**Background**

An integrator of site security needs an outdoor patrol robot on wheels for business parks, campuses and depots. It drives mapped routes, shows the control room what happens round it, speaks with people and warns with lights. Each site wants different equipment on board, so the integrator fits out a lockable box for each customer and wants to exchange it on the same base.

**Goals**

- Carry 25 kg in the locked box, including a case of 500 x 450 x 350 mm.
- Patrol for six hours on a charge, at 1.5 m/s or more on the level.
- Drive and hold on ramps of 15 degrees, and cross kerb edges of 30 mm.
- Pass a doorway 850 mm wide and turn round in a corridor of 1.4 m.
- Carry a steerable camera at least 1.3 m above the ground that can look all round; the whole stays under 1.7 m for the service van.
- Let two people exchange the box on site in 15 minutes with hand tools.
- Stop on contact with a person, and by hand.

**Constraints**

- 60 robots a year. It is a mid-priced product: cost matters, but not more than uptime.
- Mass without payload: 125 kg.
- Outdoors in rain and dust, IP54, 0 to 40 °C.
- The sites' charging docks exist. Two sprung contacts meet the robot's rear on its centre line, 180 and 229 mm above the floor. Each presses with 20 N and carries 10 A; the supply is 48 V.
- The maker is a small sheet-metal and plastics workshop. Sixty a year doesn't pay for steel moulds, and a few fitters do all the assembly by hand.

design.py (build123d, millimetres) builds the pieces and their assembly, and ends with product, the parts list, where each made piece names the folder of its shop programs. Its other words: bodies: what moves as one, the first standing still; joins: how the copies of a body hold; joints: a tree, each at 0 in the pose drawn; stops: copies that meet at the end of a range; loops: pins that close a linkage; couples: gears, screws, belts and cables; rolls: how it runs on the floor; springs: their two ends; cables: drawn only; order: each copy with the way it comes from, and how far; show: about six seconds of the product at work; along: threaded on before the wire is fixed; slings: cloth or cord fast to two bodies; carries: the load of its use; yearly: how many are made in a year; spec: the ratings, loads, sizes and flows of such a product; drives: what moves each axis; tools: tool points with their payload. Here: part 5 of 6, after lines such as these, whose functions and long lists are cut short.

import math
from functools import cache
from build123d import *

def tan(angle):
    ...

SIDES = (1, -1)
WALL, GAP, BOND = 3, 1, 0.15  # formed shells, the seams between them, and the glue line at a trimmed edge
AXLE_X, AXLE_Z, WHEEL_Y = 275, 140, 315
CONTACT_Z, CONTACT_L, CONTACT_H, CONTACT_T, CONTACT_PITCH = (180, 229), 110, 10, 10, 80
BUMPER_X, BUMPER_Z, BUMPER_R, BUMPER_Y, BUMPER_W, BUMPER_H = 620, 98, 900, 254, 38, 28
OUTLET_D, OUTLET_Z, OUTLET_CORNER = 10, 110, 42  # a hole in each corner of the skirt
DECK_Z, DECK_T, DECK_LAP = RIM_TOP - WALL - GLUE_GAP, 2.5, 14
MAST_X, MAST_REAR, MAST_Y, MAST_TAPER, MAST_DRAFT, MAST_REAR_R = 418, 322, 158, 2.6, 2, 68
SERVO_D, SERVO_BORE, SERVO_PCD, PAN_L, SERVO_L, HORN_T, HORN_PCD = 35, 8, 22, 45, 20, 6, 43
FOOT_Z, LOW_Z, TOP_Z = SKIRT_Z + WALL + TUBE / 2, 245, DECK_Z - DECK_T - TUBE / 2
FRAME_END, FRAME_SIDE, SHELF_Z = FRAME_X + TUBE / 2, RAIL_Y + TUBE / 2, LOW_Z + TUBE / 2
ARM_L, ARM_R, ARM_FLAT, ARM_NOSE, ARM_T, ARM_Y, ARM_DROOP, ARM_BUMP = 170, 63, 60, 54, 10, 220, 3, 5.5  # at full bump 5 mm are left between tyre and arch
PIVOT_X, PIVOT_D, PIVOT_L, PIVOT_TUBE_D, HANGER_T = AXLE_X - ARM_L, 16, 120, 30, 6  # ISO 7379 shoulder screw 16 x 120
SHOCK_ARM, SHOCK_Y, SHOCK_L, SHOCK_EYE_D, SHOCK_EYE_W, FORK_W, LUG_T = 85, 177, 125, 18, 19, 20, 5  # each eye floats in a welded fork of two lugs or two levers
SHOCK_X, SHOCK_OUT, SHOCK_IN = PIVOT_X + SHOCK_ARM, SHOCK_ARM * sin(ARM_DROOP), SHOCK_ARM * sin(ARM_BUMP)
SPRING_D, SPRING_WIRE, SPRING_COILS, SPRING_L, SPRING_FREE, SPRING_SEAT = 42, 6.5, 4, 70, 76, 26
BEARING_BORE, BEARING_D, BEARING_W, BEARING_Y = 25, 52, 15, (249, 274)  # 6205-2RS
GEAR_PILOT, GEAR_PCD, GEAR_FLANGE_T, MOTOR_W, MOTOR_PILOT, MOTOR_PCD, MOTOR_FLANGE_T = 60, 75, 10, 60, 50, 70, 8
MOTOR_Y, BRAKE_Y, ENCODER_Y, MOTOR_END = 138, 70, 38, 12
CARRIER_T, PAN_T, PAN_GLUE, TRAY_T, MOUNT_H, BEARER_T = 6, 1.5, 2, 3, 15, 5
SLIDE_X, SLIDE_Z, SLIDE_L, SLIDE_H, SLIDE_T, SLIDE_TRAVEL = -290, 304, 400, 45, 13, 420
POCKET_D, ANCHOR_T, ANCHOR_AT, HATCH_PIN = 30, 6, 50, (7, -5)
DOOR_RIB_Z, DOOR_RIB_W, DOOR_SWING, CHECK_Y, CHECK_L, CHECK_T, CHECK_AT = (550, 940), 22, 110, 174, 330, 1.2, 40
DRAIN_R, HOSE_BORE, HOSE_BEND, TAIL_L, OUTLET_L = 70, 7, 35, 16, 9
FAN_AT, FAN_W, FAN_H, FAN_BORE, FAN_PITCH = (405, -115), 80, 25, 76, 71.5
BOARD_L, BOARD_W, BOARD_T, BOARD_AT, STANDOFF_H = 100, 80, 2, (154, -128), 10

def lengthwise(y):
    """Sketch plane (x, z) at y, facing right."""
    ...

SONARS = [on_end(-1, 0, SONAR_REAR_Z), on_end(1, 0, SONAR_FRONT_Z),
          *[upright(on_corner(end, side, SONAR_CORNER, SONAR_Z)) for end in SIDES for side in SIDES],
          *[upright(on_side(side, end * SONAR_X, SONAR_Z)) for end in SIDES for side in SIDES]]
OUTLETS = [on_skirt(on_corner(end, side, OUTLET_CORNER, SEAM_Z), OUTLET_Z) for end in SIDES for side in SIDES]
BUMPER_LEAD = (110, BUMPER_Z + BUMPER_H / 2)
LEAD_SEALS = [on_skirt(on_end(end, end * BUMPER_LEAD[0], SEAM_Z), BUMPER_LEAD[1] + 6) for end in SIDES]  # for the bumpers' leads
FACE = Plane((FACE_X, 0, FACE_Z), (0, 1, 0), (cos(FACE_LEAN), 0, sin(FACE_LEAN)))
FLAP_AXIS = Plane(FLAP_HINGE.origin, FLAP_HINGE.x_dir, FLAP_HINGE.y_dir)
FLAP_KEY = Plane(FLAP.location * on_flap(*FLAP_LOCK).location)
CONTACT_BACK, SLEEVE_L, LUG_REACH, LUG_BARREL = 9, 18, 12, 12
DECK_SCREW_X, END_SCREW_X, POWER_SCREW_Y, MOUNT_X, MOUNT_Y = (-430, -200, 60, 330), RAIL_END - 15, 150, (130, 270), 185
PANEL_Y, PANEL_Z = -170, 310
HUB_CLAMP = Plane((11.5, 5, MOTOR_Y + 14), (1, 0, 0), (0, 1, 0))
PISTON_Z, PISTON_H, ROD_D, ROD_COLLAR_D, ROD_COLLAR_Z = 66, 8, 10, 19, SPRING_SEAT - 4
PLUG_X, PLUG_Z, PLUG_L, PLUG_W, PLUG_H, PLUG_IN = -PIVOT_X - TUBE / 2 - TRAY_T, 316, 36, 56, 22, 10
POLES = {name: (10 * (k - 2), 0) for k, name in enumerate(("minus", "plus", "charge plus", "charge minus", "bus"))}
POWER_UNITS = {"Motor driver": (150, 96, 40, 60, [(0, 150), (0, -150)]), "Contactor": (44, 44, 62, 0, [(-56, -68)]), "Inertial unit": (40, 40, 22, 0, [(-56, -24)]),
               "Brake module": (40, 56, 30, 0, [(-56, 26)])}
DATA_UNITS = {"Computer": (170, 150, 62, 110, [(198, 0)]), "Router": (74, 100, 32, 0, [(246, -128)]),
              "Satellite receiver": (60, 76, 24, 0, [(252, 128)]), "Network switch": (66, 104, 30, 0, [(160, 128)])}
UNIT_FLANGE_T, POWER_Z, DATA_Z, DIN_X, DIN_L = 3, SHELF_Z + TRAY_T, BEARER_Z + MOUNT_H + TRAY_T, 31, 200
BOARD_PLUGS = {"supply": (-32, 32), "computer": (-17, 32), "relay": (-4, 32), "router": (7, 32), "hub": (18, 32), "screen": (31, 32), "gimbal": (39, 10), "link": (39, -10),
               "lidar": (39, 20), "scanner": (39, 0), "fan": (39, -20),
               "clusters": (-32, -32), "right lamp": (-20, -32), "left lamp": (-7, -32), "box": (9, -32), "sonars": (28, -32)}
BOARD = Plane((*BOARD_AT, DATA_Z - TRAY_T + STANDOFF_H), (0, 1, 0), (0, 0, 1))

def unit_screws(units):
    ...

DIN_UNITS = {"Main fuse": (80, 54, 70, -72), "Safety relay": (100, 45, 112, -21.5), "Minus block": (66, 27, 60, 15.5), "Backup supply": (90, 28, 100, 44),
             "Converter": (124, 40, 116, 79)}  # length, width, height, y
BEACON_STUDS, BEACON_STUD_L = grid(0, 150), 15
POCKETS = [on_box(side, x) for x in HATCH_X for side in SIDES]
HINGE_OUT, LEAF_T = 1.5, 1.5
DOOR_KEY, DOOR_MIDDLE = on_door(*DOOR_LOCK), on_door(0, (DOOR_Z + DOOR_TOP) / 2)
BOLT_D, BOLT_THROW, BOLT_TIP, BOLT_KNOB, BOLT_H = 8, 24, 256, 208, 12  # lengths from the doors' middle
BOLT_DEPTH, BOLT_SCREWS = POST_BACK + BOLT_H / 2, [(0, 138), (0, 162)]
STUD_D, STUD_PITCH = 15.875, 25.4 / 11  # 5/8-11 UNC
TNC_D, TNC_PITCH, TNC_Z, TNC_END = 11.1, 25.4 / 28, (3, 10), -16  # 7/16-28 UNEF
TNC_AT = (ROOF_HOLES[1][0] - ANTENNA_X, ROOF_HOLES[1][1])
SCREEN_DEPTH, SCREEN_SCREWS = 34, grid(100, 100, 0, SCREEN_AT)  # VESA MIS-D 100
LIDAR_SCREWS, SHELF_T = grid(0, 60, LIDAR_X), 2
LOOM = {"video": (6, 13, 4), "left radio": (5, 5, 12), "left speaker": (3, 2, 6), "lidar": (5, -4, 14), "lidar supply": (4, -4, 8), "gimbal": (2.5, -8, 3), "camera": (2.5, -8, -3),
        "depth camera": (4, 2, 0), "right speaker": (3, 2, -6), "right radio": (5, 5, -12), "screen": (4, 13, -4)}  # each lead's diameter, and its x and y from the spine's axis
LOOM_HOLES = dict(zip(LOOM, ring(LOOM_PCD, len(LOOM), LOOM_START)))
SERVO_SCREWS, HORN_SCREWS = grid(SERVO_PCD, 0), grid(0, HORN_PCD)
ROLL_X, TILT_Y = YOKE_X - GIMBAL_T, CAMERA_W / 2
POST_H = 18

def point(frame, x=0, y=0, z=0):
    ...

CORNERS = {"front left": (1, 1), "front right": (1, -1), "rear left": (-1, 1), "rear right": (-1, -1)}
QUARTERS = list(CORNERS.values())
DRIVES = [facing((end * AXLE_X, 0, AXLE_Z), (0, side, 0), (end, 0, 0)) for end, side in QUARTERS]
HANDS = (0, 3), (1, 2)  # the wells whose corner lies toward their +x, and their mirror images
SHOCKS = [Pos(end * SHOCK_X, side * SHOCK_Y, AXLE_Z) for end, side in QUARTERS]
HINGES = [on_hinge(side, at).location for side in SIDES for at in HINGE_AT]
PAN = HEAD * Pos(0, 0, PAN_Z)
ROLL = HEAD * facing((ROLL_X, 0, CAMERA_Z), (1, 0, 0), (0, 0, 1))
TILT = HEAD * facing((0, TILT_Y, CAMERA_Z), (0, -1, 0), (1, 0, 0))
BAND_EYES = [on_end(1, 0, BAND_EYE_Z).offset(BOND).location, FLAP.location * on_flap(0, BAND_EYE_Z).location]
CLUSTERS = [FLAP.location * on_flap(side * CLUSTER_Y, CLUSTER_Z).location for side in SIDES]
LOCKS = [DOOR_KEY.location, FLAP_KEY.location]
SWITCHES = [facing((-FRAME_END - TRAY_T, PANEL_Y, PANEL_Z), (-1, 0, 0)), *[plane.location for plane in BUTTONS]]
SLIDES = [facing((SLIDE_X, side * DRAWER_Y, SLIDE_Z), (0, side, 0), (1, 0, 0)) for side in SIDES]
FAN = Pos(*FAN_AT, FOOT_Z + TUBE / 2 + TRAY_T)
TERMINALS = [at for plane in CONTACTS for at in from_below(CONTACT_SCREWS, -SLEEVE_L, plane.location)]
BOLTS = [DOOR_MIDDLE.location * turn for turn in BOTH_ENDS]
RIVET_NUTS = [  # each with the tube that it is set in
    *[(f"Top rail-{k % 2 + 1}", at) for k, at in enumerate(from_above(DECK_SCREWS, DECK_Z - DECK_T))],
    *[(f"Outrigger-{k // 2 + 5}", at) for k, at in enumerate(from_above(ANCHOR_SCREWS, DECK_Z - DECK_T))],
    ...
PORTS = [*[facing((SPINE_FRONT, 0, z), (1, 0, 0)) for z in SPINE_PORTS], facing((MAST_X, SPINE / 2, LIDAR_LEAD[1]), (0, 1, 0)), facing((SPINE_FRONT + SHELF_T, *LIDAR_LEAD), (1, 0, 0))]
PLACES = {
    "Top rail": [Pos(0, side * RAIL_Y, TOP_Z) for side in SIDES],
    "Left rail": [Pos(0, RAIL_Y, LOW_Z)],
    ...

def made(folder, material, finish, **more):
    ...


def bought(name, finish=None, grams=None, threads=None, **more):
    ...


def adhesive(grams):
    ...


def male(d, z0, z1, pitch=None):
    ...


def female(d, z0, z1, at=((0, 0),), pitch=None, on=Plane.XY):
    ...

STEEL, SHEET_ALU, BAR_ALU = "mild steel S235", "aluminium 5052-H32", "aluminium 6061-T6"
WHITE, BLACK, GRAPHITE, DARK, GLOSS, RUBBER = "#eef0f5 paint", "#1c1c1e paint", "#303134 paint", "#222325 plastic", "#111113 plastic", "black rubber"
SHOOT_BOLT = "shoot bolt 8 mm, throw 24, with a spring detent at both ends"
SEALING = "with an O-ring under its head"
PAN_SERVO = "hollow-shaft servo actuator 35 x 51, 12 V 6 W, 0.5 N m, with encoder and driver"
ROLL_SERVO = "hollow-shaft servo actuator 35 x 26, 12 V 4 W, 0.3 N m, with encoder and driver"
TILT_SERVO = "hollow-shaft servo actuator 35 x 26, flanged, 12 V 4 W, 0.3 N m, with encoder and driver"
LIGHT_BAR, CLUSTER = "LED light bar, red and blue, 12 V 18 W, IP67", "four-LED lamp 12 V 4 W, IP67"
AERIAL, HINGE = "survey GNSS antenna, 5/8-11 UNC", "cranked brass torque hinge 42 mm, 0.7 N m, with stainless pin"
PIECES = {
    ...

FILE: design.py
    "Nose back": made("nose_back", "ABS", DARK),
    "Rim seal": bought("self-adhesive closed-cell EPDM foam tape 3 x 3 x 3400", RUBBER, 6, material="foam"),
    "Deck drain": made("deck_drain", BAR_ALU, "aluminium"),
    "Drain seal": bought("self-adhesive closed-cell EPDM foam ring 34 x 18 x 6", RUBBER, 0.6, material="foam"),
    "Drain hose": bought("EPDM hose 10 x 7 x 390", RUBBER, 18, material="rubber EPDM"),
    "Hose clip": bought("spring band hose clip 10 mm", "zinc steel", 1.5, material="spring steel"),
    "Drain outlet": bought("bulkhead hose fitting M10 x 1 with a flat head and a 7 mm barbed tail", DARK, 1.5, male(OUTLET_D, 0, -OUTLET_L, 1), material="PA6"),
    "Outlet nut": bought("panel nut M10 x 1", "black plastic", 0.6, female(OUTLET_D, 0, -4, pitch=1)),
    "Lid nut": bought("CLINCH M4"),
    "Lid spacer": bought("nylon spacer 8 x 4.3 x 5", "black plastic", 0.2, material="PA6"),
    "Lid gasket": made("lid_gasket", "foam", RUBBER),
    "Deck lid": made("deck_lid", SHEET_ALU, GRAPHITE),
    "Lid screw": bought(f"sealing button screw M4 x 12 {SEALING}", "stainless steel", 1.5, male(4, 0, -12), material="stainless steel 304"),
    "Cover nut": bought("CLINCH M4"),
    "Cover gasket": made("cover_gasket", "rubber EPDM", RUBBER),
    "Fuse cover": made("fuse_cover", SHEET_ALU, GRAPHITE),
    "Cover screw": bought(f"sealing button screw M4 x 8 {SEALING}", "stainless steel", 1.2, male(4, 0, -8), material="stainless steel 304"),
    "Deck screw": bought(f"sealing button screw M5 x 10 {SEALING}", "stainless steel", 2.3, male(5, 0, -10), material="stainless steel 304"),
    "Deck socket": bought("keyed panel socket with plug, 20 poles and coax, 10 A, IP67", "black plastic", 50, male(20, 0, -22, 1)),
    "Socket nut": bought("panel nut M20 x 1", "black plastic", 3, female(20, 0, -4, pitch=1)),
    "Box anchor": made("box_anchor", STEEL, "zinc steel"),
    "Anchor screw": bought(f"sealing button screw M5 x 16 {SEALING}", "stainless steel", 3, male(5, 0, -16), material="stainless steel 304"),
    "Box cushion": bought("FOOT 24x15"),
    "Box floor": made("box_floor", SHEET_ALU, BLACK),
    "Floor cover": made("floor_cover", SHEET_ALU, BLACK),
    "Floor screw": bought("ISO7380 M4x8"),
    "Box hoop": made("box_hoop", "aluminium 6061-T4", BLACK),
    "Side bead": adhesive(76),
    "Front bead": adhesive(35),
    "Rear bead": adhesive(14),
    "Hood": made("hood", "ABS", WHITE),
    "Left door": made("left_door", "ABS", WHITE),
    "Right door": made("right_door", "ABS", WHITE),
    "Stile": made("stile", "ABS", "white plastic"),
    "Hinge fixed": bought(HINGE, "brass", 20, material="brass C260"),
    "Hinge moving": bought(HINGE, "brass", 20, material="brass C260"),
    "Hinge screw": bought("TAPPING 2.9x9.5"),
    "Lower door rib": made("lower_door_rib", "ABS", "white plastic"),
    "Upper door rib": made("upper_door_rib", "ABS", "white plastic"),
    "Strap anchor": made("strap_anchor", "ABS", "white plastic"),
    "Check strap": bought("polyester webbing check strap 25 mm with four eyelets", "black webbing", 8, material="webbing"),
    "Strap screw": bought("TAPPING 4.2x9.5"),
    "Strap foot screw": bought("TAPPING 4.2x13"),
    "Sill seal": bought("self-adhesive EPDM lip seal 20 x 2 x 840", RUBBER, 45, material="rubber EPDM"),
    "Head seal": bought("self-adhesive EPDM lip seal 20 x 2 x 810", RUBBER, 43, material="rubber EPDM"),
    "Hinge seal": bought("self-adhesive closed-cell EPDM foam strip 14 x 10 x 277", "#a4a6ad foam", 6, material="foam"),
    "Hinge end seal": bought("self-adhesive closed-cell EPDM foam strip 14 x 10 x 28", "#a4a6ad foam", 0.6, material="foam"),
    "Door post": made("door_post", BAR_ALU, BLACK),
    "Door lip": made("door_lip", "ABS", DARK),
    "Bolt case": bought(SHOOT_BOLT, "aluminium", 28, material=BAR_ALU),
    "Shoot bolt": bought(SHOOT_BOLT, "stainless steel", 28, material="stainless steel 304"),
    "Case screw": bought("ISO7380 M4x10"),
    "Sill keeper": made("sill_keeper", "ASA", DARK),
    "Head keeper": made("head_keeper", "ASA", DARK),
    "Door sensor": bought("proximity door sensor 12 V 0.1 W", "black plastic", 20),
    "Hatch pocket": made("hatch_pocket", "ASA", WHITE),
    "Hatch": made("hatch", "ASA", WHITE),
    "Hatch pin": bought("ISO2338 3x70"),
    "Hatch magnet": bought("neodymium disc magnet 6 x 2, 6 N", "chrome", 0.4),
    "Friction washer": bought("silicone washer 3 x 9 x 2", RUBBER, 0.2, material="silicone"),
    "Box washer": bought("large washer ISO 7093 6.4 x 18", "zinc steel", 2.8, material=STEEL),
    "Box screw": bought("security button screw M6 x 14 with a coded recess, turned only by its own key", "stainless steel", 4.4, male(6, 0, -14), material="stainless steel 304"),
    "Beacon foot": made("beacon_foot", "ASA", DARK),
    "Beacon gasket": made("beacon_gasket", "rubber EPDM", RUBBER),
    "Beacon base": bought(LIGHT_BAR, BLACK, 850, [{**thread, "male": True} for thread in female(6, 0, -BEACON_STUD_L, BEACON_STUDS)], material=BAR_ALU),
    "Beacon leds": bought(LIGHT_BAR, "white plastic", 15),
    "Red beacon": bought(LIGHT_BAR, "#d01808 tinted clear", 120),
    "Blue beacon": bought(LIGHT_BAR, "#0c22c0 tinted clear", 120),
    "Beacon nut": bought("ISO7040 M6"),
    "Antenna pad": made("antenna_pad", "resin", WHITE),
    "Cable seal": bought("slit rubber cable seal for an 18 mm hole and a 10 mm plug", RUBBER, 1.4, material="rubber EPDM"),
    "Antenna screw": bought("socket screw 5/8-11 UNC x 5/8", "stainless steel", 65, male(STUD_D, 0, -STUD_D, STUD_PITCH), material="stainless steel 304"),
    "Antenna base": bought(AERIAL, BLACK, 150, female(STUD_D, 0, 17, pitch=STUD_PITCH) + [{**female(TNC_D, *TNC_Z, [TNC_AT], TNC_PITCH)[0], "male": True}]),
    "Antenna dome": bought(AERIAL, "white plastic", 250),
    "Antenna plug": bought("TNC plug for a 3 mm lead, IP67", BLACK, 14, female(TNC_D, *TNC_Z[::-1], pitch=TNC_PITCH)),
    "Spine": made("spine", STEEL, BLACK),
    "Spine foot": made("spine_foot", STEEL, BLACK),
    "Spine top": made("spine_top", STEEL, BLACK),
    "Lidar shelf": made("lidar_shelf", STEEL, BLACK),
    "Grommet": bought("slit cable grommet for a 24 mm hole in 2 mm sheet", RUBBER, 3, material="rubber EPDM"),
    "Loom seal": made("loom_seal", "rubber EPDM", RUBBER),
    "Mast washer": bought("bonded sealing washer 8.7 x 16 x 1, steel with a rubber lip", "zinc steel", 1, material=STEEL),
    "Mast bolt": bought("ISO4762 M8x20"),
    "Lidar": bought("16-line lidar 12 V 8 W, IP67", GLOSS, 830, female(4, 0, 8, [(0, y) for _, y in LIDAR_SCREWS])),
    "Lidar screw": bought("ISO4762 M4x8"),
    "Lower rib": made("lower_rib", "PETG", DARK),
    "Upper rib": made("upper_rib", "PETG", DARK),
    "Rib screw": bought("ISO7380 M5x20"),
    "Mast back": made("mast_back", "ABS", DARK),
    "Mast front": made("mast_front", "ABS", WHITE),
    "Seam lap": made("seam_lap", SHEET_ALU, "aluminium"),
    "Mast cap": made("mast_cap", "resin", WHITE),
    "Cap seal": bought("self-adhesive closed-cell EPDM foam tape 6 x 1.5 x 860", RUBBER, 1.2, material="foam"),
    "Neck collar": made("neck_collar", "resin", DARK),
    "Shell screw": bought("TAPPING 3.5x13", BLACK),
    "Waist ceiling": made("waist_ceiling", "ABS", DARK),
    "Ledge": made("ledge", "ABS", WHITE),
    "Screen bracket": made("screen_bracket", SHEET_ALU, "aluminium"),
    "Screen": bought("12.1 inch open-frame touch display 12 V 15 W behind a 227 x 303 cover glass, front IP65", GLOSS, 1700, female(4, -SCREEN_DEPTH, 8 - SCREEN_DEPTH, SCREEN_SCREWS)),
    "Screen screw": bought("ISO4762 M4x8"),
    "Bracket screw": bought("ISO7380 M5x8"),
    "Depth camera": bought("stereo depth camera with microphones, USB, 2 W", GLOSS, 170),
    "Speaker": bought("weatherproof loudspeaker 82 mm, 8 ohm 10 W", "black plastic", 180),
    "Radio antenna": bought("self-adhesive 5G and Wi-Fi antenna 100 x 24 x 6, with a twin coaxial lead and SMA plugs", "black plastic", 25, material="ABS"),
    "Vent membrane": bought("self-adhesive vent membrane 62 x 62, IP66", "black plastic", 0.6),
    "Neck": made("neck", BAR_ALU, BLACK),
    "Neck screw": bought("ISO4762 M5x16"),
    "Dish": made("dish", "resin", WHITE),
    "Head floor": made("head_floor", SHEET_ALU, GRAPHITE),
    "Dome ring": made("dome_ring", SHEET_ALU, GRAPHITE),
    "Dish screw": bought("ISO7380 M5x45", BLACK),
    "Dome half": made("dome_half", "PC", "#565c72 tinted clear"),
    "Dome seal": bought("self-adhesive closed-cell EPDM foam tape 2.5 x 1.5 x 780", RUBBER, 0.6, material="foam"),
    "Dome screw": bought("ISO4762 M3x8", BLACK),

    "Gimbal post": bought("hexagon spacer M3 x 18, male and female", BLACK, 4, male(3, 0, -6) + female(3, POST_H, POST_H - 10), material="brass C360"),
    "Gimbal damper": bought("silicone damping grommet 17 x 22 with sleeve", RUBBER, 5, material="silicone"),
    "Damper screw": bought("ISO7380 M3x30", BLACK),
    "Gimbal cross": made("gimbal_cross", SHEET_ALU, BLACK),
    "Gimbal arm": made("gimbal_arm", BAR_ALU, BLACK),
    "Gimbal yoke": made("gimbal_yoke", BAR_ALU, BLACK),
    "Pan case": bought(PAN_SERVO, BLACK, 110, female(3, -HORN_T - PAN_L, 7 - HORN_T - PAN_L, SERVO_SCREWS)),
    "Pan output": bought(PAN_SERVO, BLACK, 20, female(3, 0, 0.2 - HORN_T, SERVO_SCREWS)),
    "Roll case": bought(ROLL_SERVO, BLACK, 55, female(3, -HORN_T - SERVO_L, 7 - HORN_T - SERVO_L, SERVO_SCREWS)),
    "Roll output": bought(ROLL_SERVO, BLACK, 20, female(3, 0, 0.2 - HORN_T, SERVO_SCREWS)),
    "Tilt case": bought(TILT_SERVO, BLACK, 55, female(3, -HORN_T - SERVO_L, 7 - HORN_T - SERVO_L, SERVO_SCREWS)),
    "Tilt output": bought(TILT_SERVO, BLACK, 30),
    "Cable bush": bought("nylon cable bush 9 x 7 x 5", "black plastic", 0.2, material="PA6"),
    "Camera": bought("zoom and wide-angle camera block 12 V 6 W", "black plastic", 380, female(3, 0, 7, HORN_SCREWS, on=lengthwise(TILT_Y))),
    "Cross screw": bought("ISO7380 M3x8", BLACK),
    "Gimbal screw": bought("ISO7380 M3x10", BLACK),
}


# ---------------------------------------------------------------- bodies and joints
def copies(*names):
    return [f"{name}-{k + 1}" for name in names for k in range(len(PLACES[name]))]


def share(k, count, *names):
    """Of each piece's copies, the k-th of count equal shares."""
    return [copy for name in names for size in [len(PLACES[name]) // count] for copy in copies(name)[k * size:(k + 1) * size]]


def way(frame, x=0, y=0, z=1):
    return [round(v, 6) for v in ((frame * Pos(x, y, z)).position - frame.position).normalized()]


def hinge(name, on, moves, at, axis, **more):
    return {"name": name, "type": "hinge", "on": on, "moves": moves, "at": at, "axis": axis, **more}


def slide(name, on, at, axis, **more):
    return {**hinge(name, on, name, at, axis, **more), "type": "slide"}


BODIES, JOINTS, STOPS, LOOPS, COUPLES, SPRINGS, MOTORS = {"frame": copies("Left rail")}, [], [], [], [], [], []
for k, (corner, (end, side)) in enumerate(CORNERS.items()):
    arm, wheel, rotor, damper, rod = (f"{corner} {what}" for what in ("arm", "wheel", "rotor", "damper", "damper rod"))
    BODIES[arm] = share(k, 4, "Swing arm", "Stop pad", "Shock lever", "Pivot tube", "Pivot bush", "Bearing housing", "Bearing outer", "Outer spacer", "Circlip", "Lip seal", "Axle shield", "Gearbox",
                        "Motor stator", "Motor brake", "Motor encoder", "Housing bolt", "Gearbox screw", "Motor screw") + share(k, 8, "Shock bolt", "Shock nut")
    BODIES[wheel] = share(k, 4, "Axle", "Bearing inner", "Inner spacer", "Locknut", "Gearbox output", "Rim half", "Tyre", "Hub cap", "Wheel bolt")
    BODIES[rotor] = share(k, 4, "Motor rotor", "Gearbox input", "Clamp screw")
    BODIES[damper], BODIES[rod] = share(k, 4, "Damper"), share(k, 4, "Damper rod", "Spring retainer")
    JOINTS += [hinge(arm, "frame", arm, point(DRIVES[k], -ARM_L, 0, SHOCK_Y), [0, -end, 0], range=[-ARM_DROOP, ARM_BUMP]),
               hinge(wheel, arm, wheel, point(DRIVES[k], 0, 0, BEARING_Y[1]), [0, 1, 0]),
               hinge(rotor, arm, rotor, point(DRIVES[k], 0, 0, MOTOR_Y), [0, 1, 0]),
               hinge(damper, "frame", damper, point(SHOCKS[k], 0, 0, SHOCK_L), [0, 1, 0]),
               slide(rod, damper, point(SHOCKS[k], 0, 0, PISTON_Z), [0, 0, 1])]
    LOOPS.append({"between": [rod, arm], "at": point(SHOCKS[k]), "axis": [0, 1, 0]})
    STOPS += [{"joint": arm, "at": at, "between": share(k, 4, *pair)} for at, pair in ((-ARM_DROOP, ("Damper rod", "Damper")), (ARM_BUMP, ("Stop pad", "Bump stop")))]
    COUPLES.append({"follows": rotor, "drive": wheel, "ratio": 35, "between": share(k, 4, "Gearbox input", "Gearbox output"), "unit": True})
    SPRINGS.append({"copy": f"Spring-{k + 1}", "from": [rod, point(SHOCKS[k], 0, 0, SPRING_SEAT)], "to": [damper, point(SHOCKS[k], 0, 0, SPRING_SEAT + SPRING_L)]})
    MOTORS.append({"joint": wheel, "by": share(k, 4, "Motor stator", "Motor rotor"), "rated": 41, "peak": 80, "speed": 680, "brake": True})

BODIES.update({
    "gimbal arm": copies("Pan output", "Gimbal arm", "Roll case") + copies("Gimbal screw")[:4] + copies("Cable bush")[1:3],
    "gimbal yoke": copies("Roll output", "Gimbal yoke", "Tilt case") + copies("Gimbal screw")[4:8] + copies("Cable bush")[3:],
    "camera": copies("Tilt output", "Camera") + copies("Gimbal screw")[8:],
    "left door": [*copies("Left door", "Door lip", "Door post", "Bolt case", "Case screw"), "Stile-3",
                  *share(0, 2, "Strap screw", "Hinge moving", "Lower door rib", "Upper door rib"), *share(2, 4, "Hinge screw")],
    "right door": ["Right door-1", "Stile-4", "Door lock-1", "Lock plate-1", "Lock nut-1", *share(1, 2, "Strap screw", "Hinge moving", "Lower door rib", "Upper door rib"), *share(3, 4, "Hinge screw")],
    "door cam": ["Door plug-1", "Lock cam-1", "Cam screw-1"],
    "lower bolt": ["Shoot bolt-1"],
    "upper bolt": ["Shoot bolt-2"],
    "left slide": ["Slide middle-1"],
    "right slide": ["Slide middle-2"],
    "battery drawer": copies("Battery drawer", "Battery", "Battery screw", "Drawer screw", "Slide inner"),
    "service flap": [*copies("Flap panel", "Flap band", "Flap backing", "Flap knuckle", "Lamp cluster", "Cluster leds", "Flap lock"), "Lock plate-2", "Lock nut-2", "Band camera-2", "Camera nut-4"],
    "flap cam": ["Flap plug-1", "Lock cam-2", "Cam screw-2"],
    **{f"hatch {k + 1}": [copy, share(k, 4, "Hatch magnet")[0]] for k, copy in enumerate(copies("Hatch"))}})
RIGHT_OPEN, FLAP_OPEN = {"door lock": 90, "right door": DOOR_SWING}, {"flap lock": 90, "service flap": 110}
JOINTS += [
    hinge("pan", "frame", "gimbal arm", point(PAN), [0, 0, 1], range=[-180, 180]),
    hinge("camera roll", "gimbal arm", "gimbal yoke", point(ROLL), [1, 0, 0], range=[-20, 20]),
    hinge("tilt", "gimbal yoke", "camera", point(TILT), [0, -1, 0], range=[-30, 60]),
    hinge("right door", "frame", "right door", point(HINGES[2], 0, HINGE_OUT), way(HINGES[2], z=-1), range=[0, DOOR_SWING], after={"door lock": 90}, holds_by=["Hinge fixed-3", "Hinge moving-3"]),
    hinge("door lock", "right door", "door cam", point(LOCKS[0]), way(LOCKS[0]), range=[0, 90], holds_by=["Door lock-1", "Door plug-1"]),
    hinge("left door", "frame", "left door", point(HINGES[0], 0, HINGE_OUT), way(HINGES[0], z=-1), range=[0, DOOR_SWING],
          after={**RIGHT_OPEN, "lower bolt": BOLT_THROW, "upper bolt": BOLT_THROW}, holds_by=["Hinge fixed-1", "Hinge moving-1"]),
    *[slide(name, "left door", point(at, 0, BOLT_KNOB, -BOLT_DEPTH), way(at, 0, -1, 0), range=[0, BOLT_THROW], after=RIGHT_OPEN, holds_by=share(k, 2, "Bolt case", "Shoot bolt"))
      for k, (name, at) in enumerate(zip(("lower bolt", "upper bolt"), BOLTS))],
    slide("battery drawer", "frame", point(SLIDES[0]), [-1, 0, 0], range=[0, SLIDE_TRAVEL], after=FLAP_OPEN, holds_by=["Slide outer-1", "Slide inner-1"]),
    hinge("service flap", "frame", "service flap", point(FLAP_AXIS.location, z=40), way(FLAP_AXIS.location, z=-1), range=[0, 121], after={"flap lock": 90},
          holds_by=["Lock cam-2", "Flap keeper-1"]),  # its last 6 degrees squeeze the seal
    hinge("flap lock", "service flap", "flap cam", point(LOCKS[1]), way(LOCKS[1], z=-1), range=[0, 90], holds_by=["Flap lock-1", "Flap plug-1"]),
    *[hinge(f"hatch {k + 1}", "frame", f"hatch {k + 1}", point(plane.location, 0, *HATCH_PIN), way(plane.location, 1, 0, 0), range=[0, 105],
            holds_by=share(k, 4, "Friction washer", "Hatch")) for k, plane in enumerate(POCKETS)]]
for k, (name, at) in enumerate(zip(("left slide", "right slide"), SLIDES)):
    JOINTS.append(slide(name, "frame", point(at, z=SLIDE_T / 2), [-1, 0, 0], range=[0, SLIDE_TRAVEL / 2]))
    COUPLES.append({"follows": name, "drive": "battery drawer", "ratio": 0.5, "between": share(k, 2, "Slide middle", "Slide inner"), "unit": True})
MOTORS += [{"joint": joint, "by": copies(f"{name} case", f"{name} output"), "rated": torque, "peak": 2 * torque, "speed": speed}
           for joint, name, torque, speed in (("pan", "Pan", 0.5, 60), ("camera roll", "Roll", 0.3, 40), ("tilt", "Tilt", 0.3, 40))]


# ---------------------------------------------------------------- joins
JOINS = []  # Machine screws and plain nuts are set with medium thread locker.


def join(how, host, *pieces):
    JOINS.extend([piece, host, how] for piece in pieces)


LOW_TUBES, TOP_TUBES = [*copies("Tray tube", "Plug tube", "Battery tube"), "Tie tube-1"], copies("Cross tube") + copies("Tie tube")[1:]
WELL_FEET, ARCH_LIPS = dict(zip(sum(HANDS, ()), copies("Well foot", "Mirrored well foot"))), copies("Arch lip", "Mirrored arch lip")
for s, (low, top) in enumerate(zip(copies("Left rail", "Right rail"), copies("Top rail"))):  # MIG, with pivot bolts and eye spacers in the jig
    join("weld", low, *LOW_TUBES, *copies("Post")[s::2], *copies("Leg")[s::2], *copies("Outer hanger")[s::2])
    join("weld", top, *TOP_TUBES, *copies("Post")[s::2], *copies("Outrigger")[4 + s::2], *copies("Drain tab")[s::2])
    join("weld", f"Shock tower-{s + 1}", f"Tray bearer-{s + 1}")
    join("crimp", low, *copies("Buffer nut")[s::2])
for k, (end, side) in enumerate(QUARTERS):
    n = k + 1
    join("weld", "Tray tube-1" if end > 0 else "Plug tube-1", *share(k, 4, "Inner hanger", "Hanger web"))
    join("weld", f"Hanger web-{n}", *share(k, 4, "Inner hanger", "Outer hanger"))
    join("weld", f"Shock tower-{n}", f"Post-{n + 4}", *share(k, 4, "Shock lug"))
    join("weld", f"Foot tube-{k // 2 + 1}", f"Leg-{n}", f"Bumper stub-{n}")
    join("crimp", f"Foot tube-{k // 2 + 1}", f"Bumper nut-{n}")
    join("crimp", f"Bumper stub-{n}", f"Bumper nut-{n + 4}")
    join("weld", f"Post-{n + 4}", f"Outrigger-{n}")
    join("weld", f"Pivot tube-{n}", *share(k, 4, "Swing arm", "Shock lever"))
    join("weld", f"Swing arm-{n}", f"Stop pad-{n}")  # on its inner side, clear of the housing's flange
    join("press", f"Pivot tube-{n}", *share(k, 4, "Pivot bush"))
    join("press", f"Bearing housing-{n}", f"Lip seal-{n}")  # the outer rings slide into the H7 bore, between its shoulder and the circlip
    join("glue", f"Bearing housing-{n}", f"Axle shield-{n}")
    join("glue", "Skirt-1", f"Arm guard-{n}", WELL_FEET[k])
    join("glue", f"Arm guard-{n}", WELL_FEET[k])
    join("glue", ARCH_LIPS[k], f"Arch seal-{n}")
    join("snap", f"Arm guard-{n}", f"Drain valve-{n}")
    join("snap", "Belly pan-1", f"Drain valve-{n + 4}")
    join("weld", f"Arm guard-{n}", f"Guard back-{n}")  # TIG
    join("press", f"Axle-{n}", *share(k, 4, "Bearing inner"))  # a k6 seat, drawn at its nominal size
    join("press", f"Tyre-{n}", *share(k, 4, "Rim half"))  # the wheel bolts also squeeze the beads between the rim's flanges
    join("glue", f"Deck drain-{n}", f"Drain tab-{n}", f"Drain seal-{n}")
    join("press", f"Drain hose-{n}", f"Deck drain-{n}", f"Drain outlet-{n}")
    join("clamp", f"Drain hose-{n}", *share(k, 4, "Hose clip"))
    join("clamp", f"Motor rotor-{n}", f"Gearbox input-{n}")
    join("glue", f"Hatch pocket-{n}", f"Hatch pin-{n}", f"Hatch magnet-{2 * n}")
    join("glue", f"Hatch-{n}", f"Hatch magnet-{2 * n - 1}")
for nut, (host, _) in zip(copies("Rivet nut"), RIVET_NUTS):
    join("crimp", host, nut)  # it bulges behind the wall as it is set; the bulge is not drawn
for bush, host in zip(copies("Cable bush"), copies("Gimbal cross", "Gimbal arm", "Gimbal arm", "Gimbal yoke", "Gimbal yoke")):
    join("glue", host, bush)
join("weld", "Mast seat-1", *copies("Cross tube"))
join("weld", "Battery tube-1", *copies("Dock stay"))
join("weld", "Foot tube-1", "Scanner plate-1", "Fan plate-1")
join("weld", "Switch panel-1", "Post-4", "Battery tube-1")
join("weld", "Plug bracket-1", "Plug tube-1")
join("weld", "Spine-1", *copies("Spine foot", "Spine top", "Lidar shelf"))
join("weld", "Box floor-1", *copies("Box hoop"))  # TIG
POWER_COUNT, UNIT_COUNT = len(unit_screws(POWER_UNITS)), len(PLACES["Unit screw"])
POWER_NUTS, DATA_NUTS = copies("Clinch nut")[:POWER_COUNT] + copies("Clinch nut")[UNIT_COUNT:], copies("Clinch nut")[POWER_COUNT:UNIT_COUNT]
join("press", "Power tray-1", *POWER_NUTS)
join("press", "Computer tray-1", *DATA_NUTS, *copies("Standoff"))
join("press", "Deck-1", *copies("Lid nut"))
join("press", "Deck lid-1", *share(0, 2, "Cover nut"))
join("press", "Box floor-1", *share(1, 2, "Cover nut"))
join("snap", "Din rail-1", *copies(*DIN_UNITS))
# Plastics are bonded with methacrylate; metal and rubber with primer and elastic polyurethane; sensors and lamps with silicone, which peels off.
join("glue", "Body-1", *ARCH_LIPS, *copies("Body bracket", "End bracket", "Front band", "Scan window", "Left tail housing", "Right tail housing", "Sonar", "Flap pivot", "Flap keeper", "Flap seal"))
for s, hand in enumerate(("Left", "Right")):
    join("glue", f"{hand} tail housing-1", f"{hand} red lens-1", f"{hand} amber lens-1", f"Tail leds-{s + 1}")
    join("glue", f"{hand} door-1", f"Stile-{s + 3}", *share(s, 2, "Lower door rib", "Upper door rib"))
    join("glue", f"Stile-{s + 1}", *share(s, 2, "Hinge seal", "Hinge end seal"))
    join("weld", f"Bumper carrier-{s + 1}", f"Bumper rail-{s + 1}")  # five stitches of 30 mm behind the rail, from the middle outward
    join("glue", f"Bumper rail-{s + 1}", f"Bumper-{s + 1}")
    join("glue", f"Contact insulator-{s + 1}", "Body-1", "Dock plate-1", *share(s, 2, "Contact sleeve"))
join("glue", "Flap pivot-1", "Flap pin-1")
join("glue", "Flap top pivot-1", "Flap pin-2")
join("glue", "Flap backing-1", *copies("Flap panel", "Flap band", "Flap knuckle"), "Lock plate-2")
join("glue", "Right door-1", "Lock plate-1")
join("glue", "Flap band-1", *copies("Lamp cluster"), "Band camera-2")  # the cameras' bezels are bedded in silicone; their nuts hold them
join("glue", "Front band-1", "Band camera-1")
join("glue", "Body-1", *copies("Side camera"))
join("glue", "Pan bead-1", "Skirt-1", "Belly pan-1")
join("glue", "Skirt-1", *copies("Guard back", "Side seal", "End seal"))
join("glue", "Skirt-1", *copies("Drain outlet", "Bumper carrier"))  # bedded in silicone; nuts and screws hold them
join("press", "Skirt-1", *copies("Lead seal"))
join("glue", "Deck bead-1", *copies("Deck", "Deck rim", "Nose back"))
join("glue", "Deck-1", *copies("Spine foot", "Box anchor"))  # bedded in silicone; their screws hold them
join("glue", "Deck rim-1", *copies("Nose back", "Nose cap", "Rim seal", "Flap top pivot"))
join("glue", "Beacon base-1", *copies("Beacon leds", "Red beacon", "Blue beacon"))  # sealed by its maker
BOX_BEADS = copies("Side bead", "Front bead", "Rear bead")
join("glue", "Hood-1", *BOX_BEADS, *copies("Hatch pocket", "Head keeper", "Sill seal", "Head seal"), "Stile-1", "Stile-2")
join("glue", "Box floor-1", *BOX_BEADS, *copies("Box cushion", "Sill keeper"))
for hoop in copies("Box hoop"):
    join("glue", hoop, *copies("Side bead"))
join("glue", "Head keeper-1", "Door sensor-1")
join("glue", "Door lip-1", "Left door-1", "Door post-1")
join("glue", "Hood-1", "Beacon foot-1", "Antenna pad-1")
join("glue", "Antenna pad-1", "Antenna base-1")  # bedded in silicone; its screw holds it
join("press", "Antenna pad-1", "Cable seal-1")
join("glue", "Mast front-1", *copies("Screen", "Depth camera", "Ledge", "Waist ceiling", "Seam lap"))
join("glue", "Mast back-1", *copies("Speaker", "Radio antenna", "Vent membrane"))
join("glue", "Neck collar-1", "Mast cap-1", "Neck-1")  # on the neck with silicone
join("glue", "Dish-1", "Dome seal-1")
join("glue", "Dome ring-1", *copies("Dome half"))
join("glue", "Dome half-1", "Dome half-2")


# ---------------------------------------------------------------- order of assembly
UP, DOWN, FRONT, REAR, LEFT, RIGHT = [0, 0, 1], [0, 0, -1], [1, 0, 0], [-1, 0, 0], [0, 1, 0], [0, -1, 0]


def put(what, whence=None, travel=60):
    return {"put": [what] if isinstance(what, str) else what, **({"from": whence, "travel": travel} if whence else {})}


def lead(what, *moves):
    """A way in of several straight moves, listed from the copy's place outward."""
    return {**put(what), "path": [list(move) for move in moves]}


def gunned(what):
    return {**put(what), "in_place": "poured"}


def from_under(name):
    """Screws round the mast's axis that come in sideways under their holes."""
    return [lead(copy, (0, 0, -25), (3 * (at.position.X - MAST_X), 3 * at.position.Y, 0)) for copy, at in zip(copies(name), PLACES[name])]


def group(name, *steps):
    return {"group": name, "steps": list(steps)}


def rivet_nuts(*tubes):
    nuts = [(nut, host, at) for nut, (host, at) in zip(copies("Rivet nut"), RIVET_NUTS) if host in copies(*tubes)]
    return [lead(nut, (0, 0, 45), (-100, 0, 0) if host in LOW_TUBES + copies("Dock stay") else (0, math.copysign(300, at.position.Y), 0))
            if way(at) == UP else put(nut, way(at), 160) for nut, host, at in nuts]


def frame_steps():
    steps = [put("Left rail-1"), put(LOW_TUBES, RIGHT), put("Right rail-1", RIGHT),
             put(copies("Inner hanger", "Outer hanger", "Leg"), DOWN), put(copies("Hanger web", "Foot tube"), DOWN, 120), put("Scanner plate-1", FRONT),
             put(copies("Bumper stub"), DOWN), put(copies("Plug bracket", "Fan plate", "Dock stay"), REAR),
             put(copies("Post"), UP), put(copies("Shock tower"), UP, 200), put(copies("Shock lug"), DOWN), put(copies("Tray bearer"), UP),
             put(copies("Top rail"), UP), put(TOP_TUBES, UP), put("Mast seat-1", UP), put("Switch panel-1", REAR)]
    steps += [put(copies("Outrigger", "Drain tab")[s::2], out) for s, out in enumerate((LEFT, RIGHT))]
    steps += rivet_nuts("Top rail", "Left rail", "Right rail", "Tray tube", "Plug tube", "Battery tube", "Dock stay", "Foot tube", "Outrigger")
    return steps + [put(copies("Bumper nut", "Buffer nut"), DOWN, 160), put(copies("Bump stop"), DOWN)]


def drive_steps(k, corner):
    def its(*names):
        return share(k, 4, *names)
    out, inward = way(DRIVES[k]), way(DRIVES[k], z=-1)
    past_tower = [(110 * QUARTERS[k][0], 0, 0), (0, 0, 260)]
    bearings = [share(2 * k + j, 8, "Bearing outer", "Bearing inner") for j in (0, 1)]
    return [group(f"{corner} swing arm", put(its("Pivot tube")), put(its("Swing arm"), out), put(its("Stop pad"), UP), put(its("Shock lever")[1], inward, 100), put(its("Shock lever")[0], inward),
                  put(its("Pivot bush")[0], inward), put(its("Pivot bush")[1], out)),
            group(f"{corner} drive", put(its("Bearing housing")), put(bearings[0], out), put(its("Inner spacer", "Outer spacer"), out), put(bearings[1], out),
                  put(its("Circlip"), out), put(its("Lip seal"), out), put(f"@{corner} swing arm", inward), put(its("Housing bolt"), out, 90),
                  put(its("Axle shield"), out, 90), put(its("Axle"), out, 90), put(its("Locknut"), inward),
                  put(its("Gearbox", "Gearbox output", "Gearbox input"), inward), put(its("Gearbox screw"), inward, 110),
                  put(its("Motor stator", "Motor rotor", "Motor brake", "Motor encoder"), inward), put(its("Motor screw"), inward, 150),
                  put(its("Clamp screw"), way(DRIVES[k] * HUB_CLAMP.location), 80)),
            group(f"{corner} strut", put(its("Damper", "Damper rod")), put(its("Spring"), DOWN, 120),
                  {**lead(its("Spring retainer"), (0, 0, -2.2), (-60, 0, 0)), "aside": {f"Damper rod-{k + 1}": [0, 0, -SHOCK_OUT]}}), put(f"@{corner} strut", DOWN, 200),
            lead(f"Shock nut-{k + 5}", *past_tower), lead(f"Shock bolt-{k + 5}", Vector(inward) * 50, *past_tower),
            put(f"@{corner} drive", DOWN, 150), put(its("Pivot bolt"), out, 150), put(its("Pivot nut"), inward, 30),
            put(f"Shock nut-{k + 1}", DOWN, 100), put(f"Shock bolt-{k + 1}", inward, 50)]


def electric_steps():
    units = copies("Unit screw")
    slides = [step for s, (out, inward) in enumerate(((LEFT, RIGHT), (RIGHT, LEFT)))
              for step in (put(share(s, 2, "Slide outer", "Slide middle", "Slide inner"), out), put(share(s, 2, "Drawer screw"), inward))]
    return [put("Fan-1", UP), put(copies("Fan screw"), UP), put(copies("Battery plug", "Plug pin"), REAR), put(copies("Plug screw"), FRONT),
            put(copies("Battery guide"), UP), put(copies("Guide screw"), UP),
            group("battery", put("Battery drawer-1"), *slides, put("Battery-1", UP), put(copies("Battery screw"), DOWN)), put("@battery", REAR, SLIDE_TRAVEL),
            put(share(0, 2, "Slide screw"), LEFT), put(share(1, 2, "Slide screw"), RIGHT),
            group("power tray", put("Power tray-1"), put(POWER_NUTS, DOWN), put("Din rail-1", UP), put(copies("Din screw"), UP),
                  put(copies(*DIN_UNITS), UP), put(copies(*POWER_UNITS), UP), put(units[:POWER_COUNT], UP)),
            put("@power tray", UP, 260), put(copies("Rubber mount"), UP, 200),
            group("computer tray", put("Computer tray-1"), put(DATA_NUTS + copies("Standoff"), DOWN), put(copies(*DATA_UNITS, "Lamp board"), UP),
                  put(units[POWER_COUNT:] + copies("Board screw"), UP)),
            put("@computer tray", UP, 200), put(copies("Tray screw"), UP, 260),
            put("Main switch-1", REAR), put("Switch nut-1", FRONT), put("Scanner-1", FRONT), put(copies("Scanner screw"), DOWN)]


def base_steps():
    steps = [step for k, drive in enumerate(DRIVES)
             for step in (put(share(k, 4, "Liner spacer"), way(drive), 140), lead(share(k, 4, "Wheel liner"), (0, 0, 22), Vector(way(drive)) * 140),
                          put(share(k, 4, "Liner screw"), way(drive), 140))]
    hoses = []
    for k, plane in enumerate(OUTLETS):  # both ends of each hose are clipped in plain view, before the body goes on
        upper, lower = share(k, 4, "Hose clip")
        steps.append(group(f"hose {k + 1}", put(f"Drain hose-{k + 1}"), put(upper, UP), put(lower, way(plane.location))))
        hoses.append(put(f"@hose {k + 1}", way(plane.location, z=-1), TAIL_L + GAP))
    steps += [group(f"guard {n}", put(f"Arm guard-{n}"), put(f"Guard back-{n}", UP)) for n in range(1, 5)]
    steps += [group("skirt", put("Skirt-1"), put(list(WELL_FEET.values()), UP, 120), *[put(f"@guard {n}", DOWN) for n in range(1, 5)],
                    gunned("Pan bead-1"), put("Belly pan-1", DOWN), put(copies("Drain valve"), DOWN), put(copies("Belly spacer", "Side seal", "End seal"), UP),
                    *[put(copy, way(plane.location)) for copy, plane in zip(copies("Drain outlet", "Lead seal"), OUTLETS + LEAD_SEALS)],
                    *[put(nut, way(plane.location, z=-1), 24) for nut, plane in zip(copies("Outlet nut"), OUTLETS)], *hoses),
              put("@skirt", DOWN, 120), put(copies("Bumper spacer"), DOWN)]
    steps += [put(copies("Deck drain"), UP), put(copies("Drain seal"), UP)]
    for n, out in ((1, FRONT), (2, REAR)):
        steps += [group(f"bumper {n}", put(f"Bumper carrier-{n}"), put(f"Bumper rail-{n}", UP), put(f"Bumper-{n}", out)), put(f"@bumper {n}", DOWN)]
    steps.append(put(copies("Bumper screw", "Belly screw"), DOWN))
    for k, drive in enumerate(DRIVES):
        inner, outer = share(k, 4, "Rim half")
        steps += [put(what, way(drive), 140) for what in (inner, share(k, 4, "Tyre"), outer, share(k, 4, "Hub cap"), share(k, 4, "Wheel bolt"))]
    for side, hand, leds in zip(SIDES, ("Left", "Right"), copies("Tail leds")):
        steps.append(group(f"{hand.lower()} lamp", put(f"{hand} tail housing-1"), put(copies(f"{hand} red lens", f"{hand} amber lens"), [0, side, 0], 150),
                           put(leds, [0.707, -0.707 * side, 0])))
    flap_key = FLAP_KEY.location
    steps += [group("service flap", put("Flap backing-1"), put("Flap panel-1", REAR), put("Flap band-1", REAR), put(copies("Flap knuckle"), FRONT),
                    *[put(share(k, 2, "Lamp cluster", "Cluster leds"), way(at)) for k, at in enumerate(CLUSTERS)],
                    put("Band camera-2", way(BAND_EYES[1])), put("Camera nut-4", way(BAND_EYES[1], z=-1)),
                    put(copies("Flap lock", "Flap plug"), way(flap_key)), *[put(copy, way(flap_key, z=-1)) for copy in share(1, 2, "Lock plate", "Lock nut", "Lock cam", "Cam screw")]),
              group("body", put("Body-1"), put(ARCH_LIPS, UP, 320), put(copies("Arch seal"), UP, 320), put(copies("End bracket"), UP, 200), put("Front band-1", UP, 90), put("Scan window-1", REAR),
                    put(copies("Body bracket"), UP, 120),
                    *[put(copy, way(plane.location, z=-1), 30) for copy, plane in zip(copies("Sonar"), SONARS)],
                    *[step for camera, nut, at in zip([*copies("Side camera"), "Band camera-1"], copies("Camera nut"), PLACES["Camera nut"])
                      for step in (put(camera, way(at)), put(nut, way(at, z=-1)))],
                    put(copies("Contact"), REAR), put(copies("Contact insulator"), FRONT), put("Dock plate-1", FRONT),
                    *[put(copies(name), way(TERMINALS[0])) for name in ("Contact bush", "Contact sleeve", "Contact lug", "Contact washer", "Conical washer", "Contact screw")],
                    put("Flap seal-1", REAR), put(copies("Flap pivot", "Flap keeper"), FRONT), put("Flap pin-1", way(FLAP_AXIS.location)), put("@service flap", way(FLAP_AXIS.location), 200),
                    put("@left lamp", UP, 90), put("@right lamp", UP, 90)),
              put("@body", UP, 360), put(copies("Body screw", "Dock screw"), UP, 250),
              group("deck", put("Deck-1"), gunned("Deck bead-1"), put("Nose back-1", UP), put("Deck rim-1", UP, 140), put("Nose cap-1", UP), put("Deck socket-1", UP), put("Socket nut-1", DOWN),
                    put(copies("Lid nut", "Rim seal", "Flap top pivot"), DOWN), put("Flap pin-2", way(FLAP_AXIS.location, z=-1))),
              put("@deck", UP), put(copies("Deck screw"), UP), put(copies("Box anchor"), UP), put(copies("Anchor screw"), UP)]
    return steps


def mast_steps():
    face, screws, bushes = FACE.location, copies("Gimbal screw"), copies("Cable bush")
    return [group("mast face", put("Mast front-1"), put(copies("Screen", "Depth camera"), way(face, z=-1)), put("Ledge-1", FRONT), put("Waist ceiling-1", DOWN),
                  put("Seam lap-1", RIGHT, 8), put("Seam lap-2", LEFT, 8), put(copies("Screen bracket"), REAR), put(copies("Screen screw"), way(face, z=-1))),
            group("mast back", put("Mast back-1"), put(copies("Radio antenna"), FRONT), put(share(0, 2, "Speaker", "Vent membrane"), RIGHT), put(share(1, 2, "Speaker", "Vent membrane"), LEFT)),
            group("mast cap", put("Mast cap-1"), put("Cap seal-1", [0.707, 0, -0.707], 20), put("Neck collar-1", UP)),
            group("spine", put("Spine-1"), put("Spine foot-1", DOWN), put("Spine top-1", UP), put("Lidar shelf-1", FRONT), *rivet_nuts("Spine"),
                  *[put(copy, way(at), 150) for copy, at in zip(copies("Grommet"), PORTS)], put("Neck-1", UP), *from_under("Neck screw"),
                  put("Lidar-1", FRONT), put(copies("Lidar screw"), DOWN, 30)),
            put("Loom seal-1", UP), put("@spine", UP), put(copies("Mast washer"), UP, 30), put(copies("Mast bolt"), UP, 30),
            put(copies("Lower rib", "Upper rib"), REAR, 120), put(copies("Rib screw"), REAR),
            put("@mast cap", UP, 150), lead("@mast face", (0, 0, 20), (150, 0, 0)), put(copies("Bracket screw")[:2], LEFT), put(copies("Bracket screw")[2:], RIGHT),
            put("@mast back", REAR, 230),
            *[put(copy, way(at)) for copy, at in zip(copies("Shell screw"), PLACES["Shell screw"])],
            put("Dish-1", UP), put("Dome seal-1", UP), put("Head floor-1", UP), put(copies("Dish screw"), UP), put(copies("Gimbal post"), UP),
            group("camera", put("Camera-1"), put(copies("Tilt case", "Tilt output"), LEFT), put(screws[8:], LEFT)),
            group("yoke", put("Gimbal yoke-1"), put(bushes[3], REAR), put(bushes[4], LEFT),
                  put(copies("Roll case", "Roll output"), REAR), put(screws[4:6], FRONT), put("@camera", FRONT, 90), put(screws[6:8], LEFT)),
            group("gimbal", put("Gimbal cross-1"), put(bushes[0], DOWN), put(copies("Gimbal damper"), UP), put(copies("Pan case", "Pan output"), UP), put(copies("Cross screw"), DOWN),
                  put("Gimbal arm-1", UP), put(bushes[1], UP), put(bushes[2], REAR), put(screws[:2], UP), put("@yoke", UP), put(screws[2:4], REAR)),
            put("@gimbal", UP), put(copies("Damper screw"), UP, 35),
            group("dome", put("Dome ring-1"), put("Dome half-1", UP), put("Dome half-2", REAR)), put("@dome", UP, 200), *from_under("Dome screw")]


def drawn_back(n):
    """A shoot bolt is drawn back while its keeper goes in."""
    return {"aside": {f"Shoot bolt-{n}": [BOLT_THROW * v for v in way(BOLTS[n - 1], 0, -1, 0)]}}


def box_steps():
    steps = [group("antenna", put(copies("Antenna base", "Antenna dome")), put("Antenna plug-1", DOWN)),
             group("box frame", put("Box floor-1"), put(copies("Box hoop", "Sill keeper"), UP), put(copies("Box cushion") + share(1, 2, "Cover nut"), DOWN),
                   put("Floor cover-1", UP), put(copies("Floor screw"), UP))]
    doors, key = [], DOOR_KEY.location
    inside = way(DOOR_MIDDLE.location, z=-1)
    fittings = [[put("Door lip-1", inside), put("Door post-1", inside)], [put(copies("Door lock", "Door plug"), way(key)), *[put(copy, way(key, z=-1)) for copy in ("Lock plate-1", "Lock nut-1")]]]
    for s, hand in enumerate(("Left", "Right")):
        inward = way(HINGES[2 * s], 0, -1, 0)
        steps.append(group(f"{hand.lower()} door", put(f"{hand} door-1"), put(share(s, 2, "Lower door rib", "Upper door rib"), FRONT, 150),
                           put(f"Stile-{s + 3}", inward), *fittings[s]))
        doors += [put(f"Stile-{s + 1}", inward), *[put(share(2 * s + j, 4, "Hinge fixed", "Hinge moving"), inward) for j in (0, 1)], put(share(s, 4, "Hinge screw"), inward),
                  put(share(s, 2, "Hinge seal", "Hinge end seal"), inward), put(f"@{hand.lower()} door", REAR, 150), put(share(s + 2, 4, "Hinge screw"), inward)]
    return steps + [
        *[group(f"hatch lid {k + 1}", put(f"Hatch-{k + 1}"), put(f"Hatch magnet-{2 * k + 1}", way(plane.location, z=-1))) for k, plane in enumerate(POCKETS)],
        *[group(f"hatch {k + 1}", put(f"Hatch pocket-{k + 1}"), *[put(copy, way(plane.location)) for copy in (f"Hatch magnet-{2 * k + 2}", f"@hatch lid {k + 1}", f"Friction washer-{k + 1}")],
                put(f"Hatch pin-{k + 1}", FRONT, 90)) for k, plane in enumerate(POCKETS)],
        group("box", put("Hood-1"), put(copies("Sill seal", "Head seal"), FRONT, 170), *doors,
              *[put(share(k, 2, "Bolt case", "Shoot bolt"), inside) for k in (0, 1)], put(copies("Case screw"), inside), put("Head keeper-1", FRONT) | drawn_back(2), put("Door sensor-1", FRONT),
              put("Lock cam-1", way(key, z=-1)), put("Cam screw-1", way(key, z=-1)),
              *[step for button, nut, at in zip(copies("Reset button", "Release switch", "Stop button"), copies("Switch nut")[1:], SWITCHES[1:])
                for step in (put(button, way(at)), put(nut, way(at, z=-1)))],
              *[put(f"@hatch {k + 1}", way(plane.location, z=-1)) for k, plane in enumerate(POCKETS)],
              put("Beacon foot-1", UP), put("Beacon gasket-1", UP), put(copies("Beacon base", "Beacon leds", "Red beacon", "Blue beacon"), UP), put(copies("Beacon nut"), DOWN),
              put("Antenna pad-1", UP), put("@antenna", UP), put(copies("Antenna screw", "Cable seal"), DOWN),
              lead(copies("Check strap"), (0, 0, 10), (60, 0, 0), (0, 0, -100)),
              lead(copies("Strap screw"), (0, 0, 15), (240, 0, 0), (0, 0, -100)), lead(copies("Strap anchor"), (0, 0, 5), (0, 50, 0), (0, 0, -60)),
              put("@box frame", DOWN, 520) | drawn_back(1), gunned(BOX_BEADS), put(copies("Strap foot screw"), DOWN)),
        group("deck lid", put("Deck lid-1"), put(share(0, 2, "Cover nut"), DOWN), *[put(copies(name), UP) for name in ("Cover gasket", "Fuse cover", "Cover screw")]),
        *[put(what, UP) for what in ("Lid gasket-1", copies("Lid spacer"), "@deck lid", copies("Lid screw"))], lead("@box", (0, 0, 80), (-1000, 0, 0)),
        *[{**put(copy, way(plane.location), 75), "aside": dict.fromkeys(BODIES[f"hatch {k + 1}"], list(plane.z_dir * 15 + plane.y_dir * 64))}
          for k, plane in enumerate(POCKETS) for copy in share(k, 4, "Box washer", "Box screw")]]


ORDER = [*frame_steps(), *[step for k, corner in enumerate(CORNERS) for step in drive_steps(k, corner)], *electric_steps(), *base_steps(), *mast_steps(), *box_steps()]


# ---------------------------------------------------------------- cables
def cable(d, *route, finish=RUBBER):
    """Straight runs between corners, bent at four diameters where there is room. A name in the route is the body that carries the points after it."""
    body, stations = "frame", []
    for item in route:
        if isinstance(item, str):
            body = item
        else:
            stations.append((body, Vector(*item)))
    runs = [b[1] - a[1] for a, b in zip(stations, stations[1:])]
    room = [run.length * (0.95 if k in (0, len(runs) - 1) else 0.49) for k, run in enumerate(runs)]
    through = [(*stations[0], runs[0])]
    for k, (body, corner) in enumerate(stations[1:-1]):
        reach = min(max(4 * d * tan(runs[k].get_angle(runs[k + 1]) / 2), d), *room[k:k + 2])
        through += [(body, corner + run.normalized() * sense * reach, run) for sense, run in zip((-1, 1), runs[k:])]
    through.append((*stations[-1], runs[-1]))
    return {"d": d, "finish": finish, "through": [[body, [round(v, 2) for v in at], [round(v, 4) for v in run.normalized()]] for body, at, run in through]}


def port(name, end, y, k=0):
    """A socket on top of a unit: in its front (1) or rear (-1) row, y from its middle."""
    if name in DIN_UNITS:
        length, _, height, middle = DIN_UNITS[name]
        return DIN_X + end * (length / 2 - 9), middle + y, POWER_Z + height - 18 * (abs(end) == 1)
    length, _, height, _, places = {**POWER_UNITS, **DATA_UNITS}[name]
    return places[k][0] + end * (length / 2 - 10), places[k][1] + y, (POWER_Z if name in POWER_UNITS else DATA_Z) + height


def driver(side, end, y):
    return port("Motor driver", end, side * y, SIDES.index(side))


def plug(name):
    return tuple(BOARD.from_local_coords((*BOARD_PLUGS[name], BOARD_T)))


def rise(socket, z):
    return socket, (*socket[:2], z)


def drop(socket, z):
    return rise(socket, z)[::-1]


def hop(d, a, b, z, **more):
    return cable(d, *rise(a, z), *drop(b, z), **more)


def behind(frame, depth, x=0, lead_out=22):
    """The back of a fitting, and a point clear of it."""
    return point(frame, x, 0, -depth), point(frame, x, 0, -depth - lead_out)


def battery_lead(name):
    """A terminal on top of the battery's plug."""
    return PLUG_X - 13, POLES[name][0], PLUG_Z + PLUG_H / 2

def up_the_spine(name, socket, z, top):
    """A lead's diameter, and its way from a socket across at z, through the loom seal, and up inside the spine."""
    (d, x, y), hole = LOOM[name], LOOM_HOLES[name]
    return d, *rise(socket, z), *in_head((*hole, LOOM_Z), (*hole, DECK_Z + 25), (x, y, top))


def in_head(*points):
    return [(MAST_X + x, y, z) for x, y, z in points]


def sonar_lead(plane, towards):
    """Of a sonar's two bus sockets, the one that lies towards a direction."""
    return behind(plane.location, 20, math.copysign(10, plane.x_dir.dot(Vector(towards))))


PLUS, MOTOR_LEAD, DATA = ({"finish": f"{colour} plastic"} for colour in ("#b3261e", "#d9731a", "#55585e"))
LOOM_Z, LANE_Y, RISER_X, OVER_MOTORS, OVER_LINERS, UNDER_ROOF = 450, 195, 145, 208, 314, 1000
BEHIND_TRAY, AHEAD_OF_TRAY, UNDER_TRAY, OVER_COMPUTER = 90, 312, DATA_Z - 35, 425
SOCKET_TOP, SOCKET_END = DECK_Z + 44, DECK_Z - 22


def riser(x, y, z):
    """The way up from the motors to z; under the computer's tray it turns back to the tray's edge."""
    if x < BEHIND_TRAY:
        return [(x, y, z)]
    return [(x, y, UNDER_TRAY), *[(BEHIND_TRAY, y, h) for h in (UNDER_TRAY, z) if z > DATA_Z + 20]]


def power_cables():
    switch_x = -FRAME_END - TRAY_T + 40
    cables = [hop(7, battery_lead("plus"), port("Main fuse", -1, 0), 385, **PLUS),
              cable(7, *rise(port("Main fuse", 1, 0), 405), (-230, -140, 405), (-300, PANEL_Y + 4, PANEL_Z + 4), (switch_x, PANEL_Y + 4, PANEL_Z + 4), **PLUS),
              cable(7, (switch_x, PANEL_Y - 4, PANEL_Z - 4), (-300, PANEL_Y - 4, PANEL_Z - 4), (-230, -150, 375), *drop(port("Contactor", 1, -12), 375), **PLUS),
              hop(4, port("Contactor", 1, -5), port("Main fuse", -1, 18), 355, **PLUS),
              hop(4, port("Main fuse", 1, 18), port("Converter", 1, -10), 412, **PLUS),
              *[hop(6, port("Contactor", -1, 10 * side), driver(side, -1, 40), 362, **PLUS) for side in SIDES],
              hop(7, battery_lead("minus"), port("Minus block", -1, 0), 398),
              *[hop(6, port("Minus block", 1, 7 * side), driver(side, -1, 22), 414) for side in SIDES],
              hop(4, port("Minus block", 0.4, 0), port("Converter", -1, 10), 392),
              hop(7, port("Converter", 1, 10), plug("supply"), 392, **PLUS),
              hop(4, port("Minus block", -0.4, 0), (-PIVOT_X, POWER_SCREW_Y, POWER_Z + 2.5), 386)]  # ties the frame to minus
    cables.append(hop(5, port("Main fuse", 1, -18), battery_lead("charge plus"), 420, **PLUS))
    for lug, x, z, top, socket in zip(PLACES["Contact lug"], (-410, -425), (CONTACT_Z[0] + 10, OVER_MOTORS), (350, 360), (port("Main fuse", -1, -18), battery_lead("charge minus"))):
        start, clear = (point(lug, LUG_REACH, 0, LUG_BARREL + out) for out in (0, 22))
        cables.append(cable(5, start, clear, (-490, clear[1], z), (x, clear[1], z), (x, -140, z), (x, -140, top), (-150, -140, top), *drop(socket, top)))
    cables += [hop(4, port("Safety relay", -0.6, -6), port("Contactor", 1, 12), 400),
               *[hop(4, port("Safety relay", -0.6, 16 * side), driver(side, -1, -10), 405) for side in SIDES],  # safe torque off
               hop(4, plug("relay"), port("Safety relay", 1, -5), 378),
               hop(4, port("Converter", 1, 0), port("Backup supply", 1, 6), 398, **PLUS),
               hop(4, port("Backup supply", -1, -6), port("Safety relay", -1, 16), 395, **PLUS),
               hop(4, port("Safety relay", -1, -16), port("Brake module", 1, 0), 382, **PLUS)]
    for end, seal in zip(SIDES, LEAD_SEALS):
        y, z = end * BUMPER_LEAD[0], BUMPER_LEAD[1]
        edge, socket = BUMPER_X - BUMPER_R + math.sqrt((BUMPER_R - BUMPER_W) ** 2 - y ** 2), port("Safety relay", end, 5)
        cables.append(cable(4, (end * edge, y, z), *behind(seal.location, -12, 0, 45), (end * 490, y, z + 20), (end * 420, y, z + 20), (end * 360, y, OVER_MOTORS),
                            (end * (RISER_X + 13), end * 40, OVER_MOTORS), *riser(end * (RISER_X + 13), end * 40, 400), *drop(socket, 400)))
    return cables


def drive_cables():
    """Motor, brake and encoder leads hang in a loop beside the arm's pivot."""
    socket, cables = AXLE_X - MOTOR_W / 2 - 12, []
    for corner, (end, side) in CORNERS.items():
        leads = ((7, (BRAKE_Y + MOTOR_Y - MOTOR_FLANGE_T) / 2, 85, 79, driver(side, end, 0), 340, MOTOR_LEAD),
                 (4, (ENCODER_Y + BRAKE_Y) / 2, 56, 50, port("Brake module", end, 16 * side), 390, {}),
                 (5, (MOTOR_END + ENCODER_Y) / 2, 27, 92, driver(side, end, -36), 332, DATA))
        cables += [cable(d, *rise(source, z), *riser(end * RISER_X, side * top, z)[::-1], (end * RISER_X, side * lane, LOW_Z),
                         (end * (RISER_X - 20), side * lane, AXLE_Z - 25), f"{corner} arm", (end * (socket - 50), side * y, AXLE_Z - 25),
                         (end * (socket - 20), side * y, AXLE_Z), (end * socket, side * y, AXLE_Z), **colour) for d, y, lane, top, source, z, colour in leads]
    return cables


def data_cables():
    return [hop(6, plug("computer"), port("Computer", -1, -55), OVER_COMPUTER), hop(3, plug("link"), port("Computer", 1, -66), 412, **DATA),
            hop(4, plug("router"), port("Router", -1, -30), 384), hop(4, plug("hub"), port("Network switch", -1, -20), 408),
            hop(5, port("Computer", 1, 42), port("Network switch", 1, -25), 418, **DATA), hop(5, port("Router", -1, 30), port("Network switch", 1, -40), 406, **DATA),
            hop(4, port("Satellite receiver", 1, -15), port("Computer", 1, 64), 415, **DATA),
            hop(4, port("Computer", -1, 45), driver(1, 1, 28), 415, **DATA), hop(4, driver(1, -1, 12), port("Inertial unit", 1, 10), 350, **DATA),
            cable(4, *rise(port("Inertial unit", 1, -10), 348), (-40, -120, 348), *drop(driver(-1, 1, 16), 348), **DATA), hop(4, driver(-1, 1, 28), battery_lead("bus"), 412, **DATA),
            hop(4, port("Safety relay", 1, -16), port("Computer", -1, -30), 415, **DATA),
            cable(3, *[point(FAN, -FAN_W / 2 - out, 0, FAN_H - 6) for out in (0, 18)], *[(AHEAD_OF_TRAY + 10, FAN_AT[1], z) for z in (OVER_MOTORS, 378)], *drop(plug("fan"), 378))]
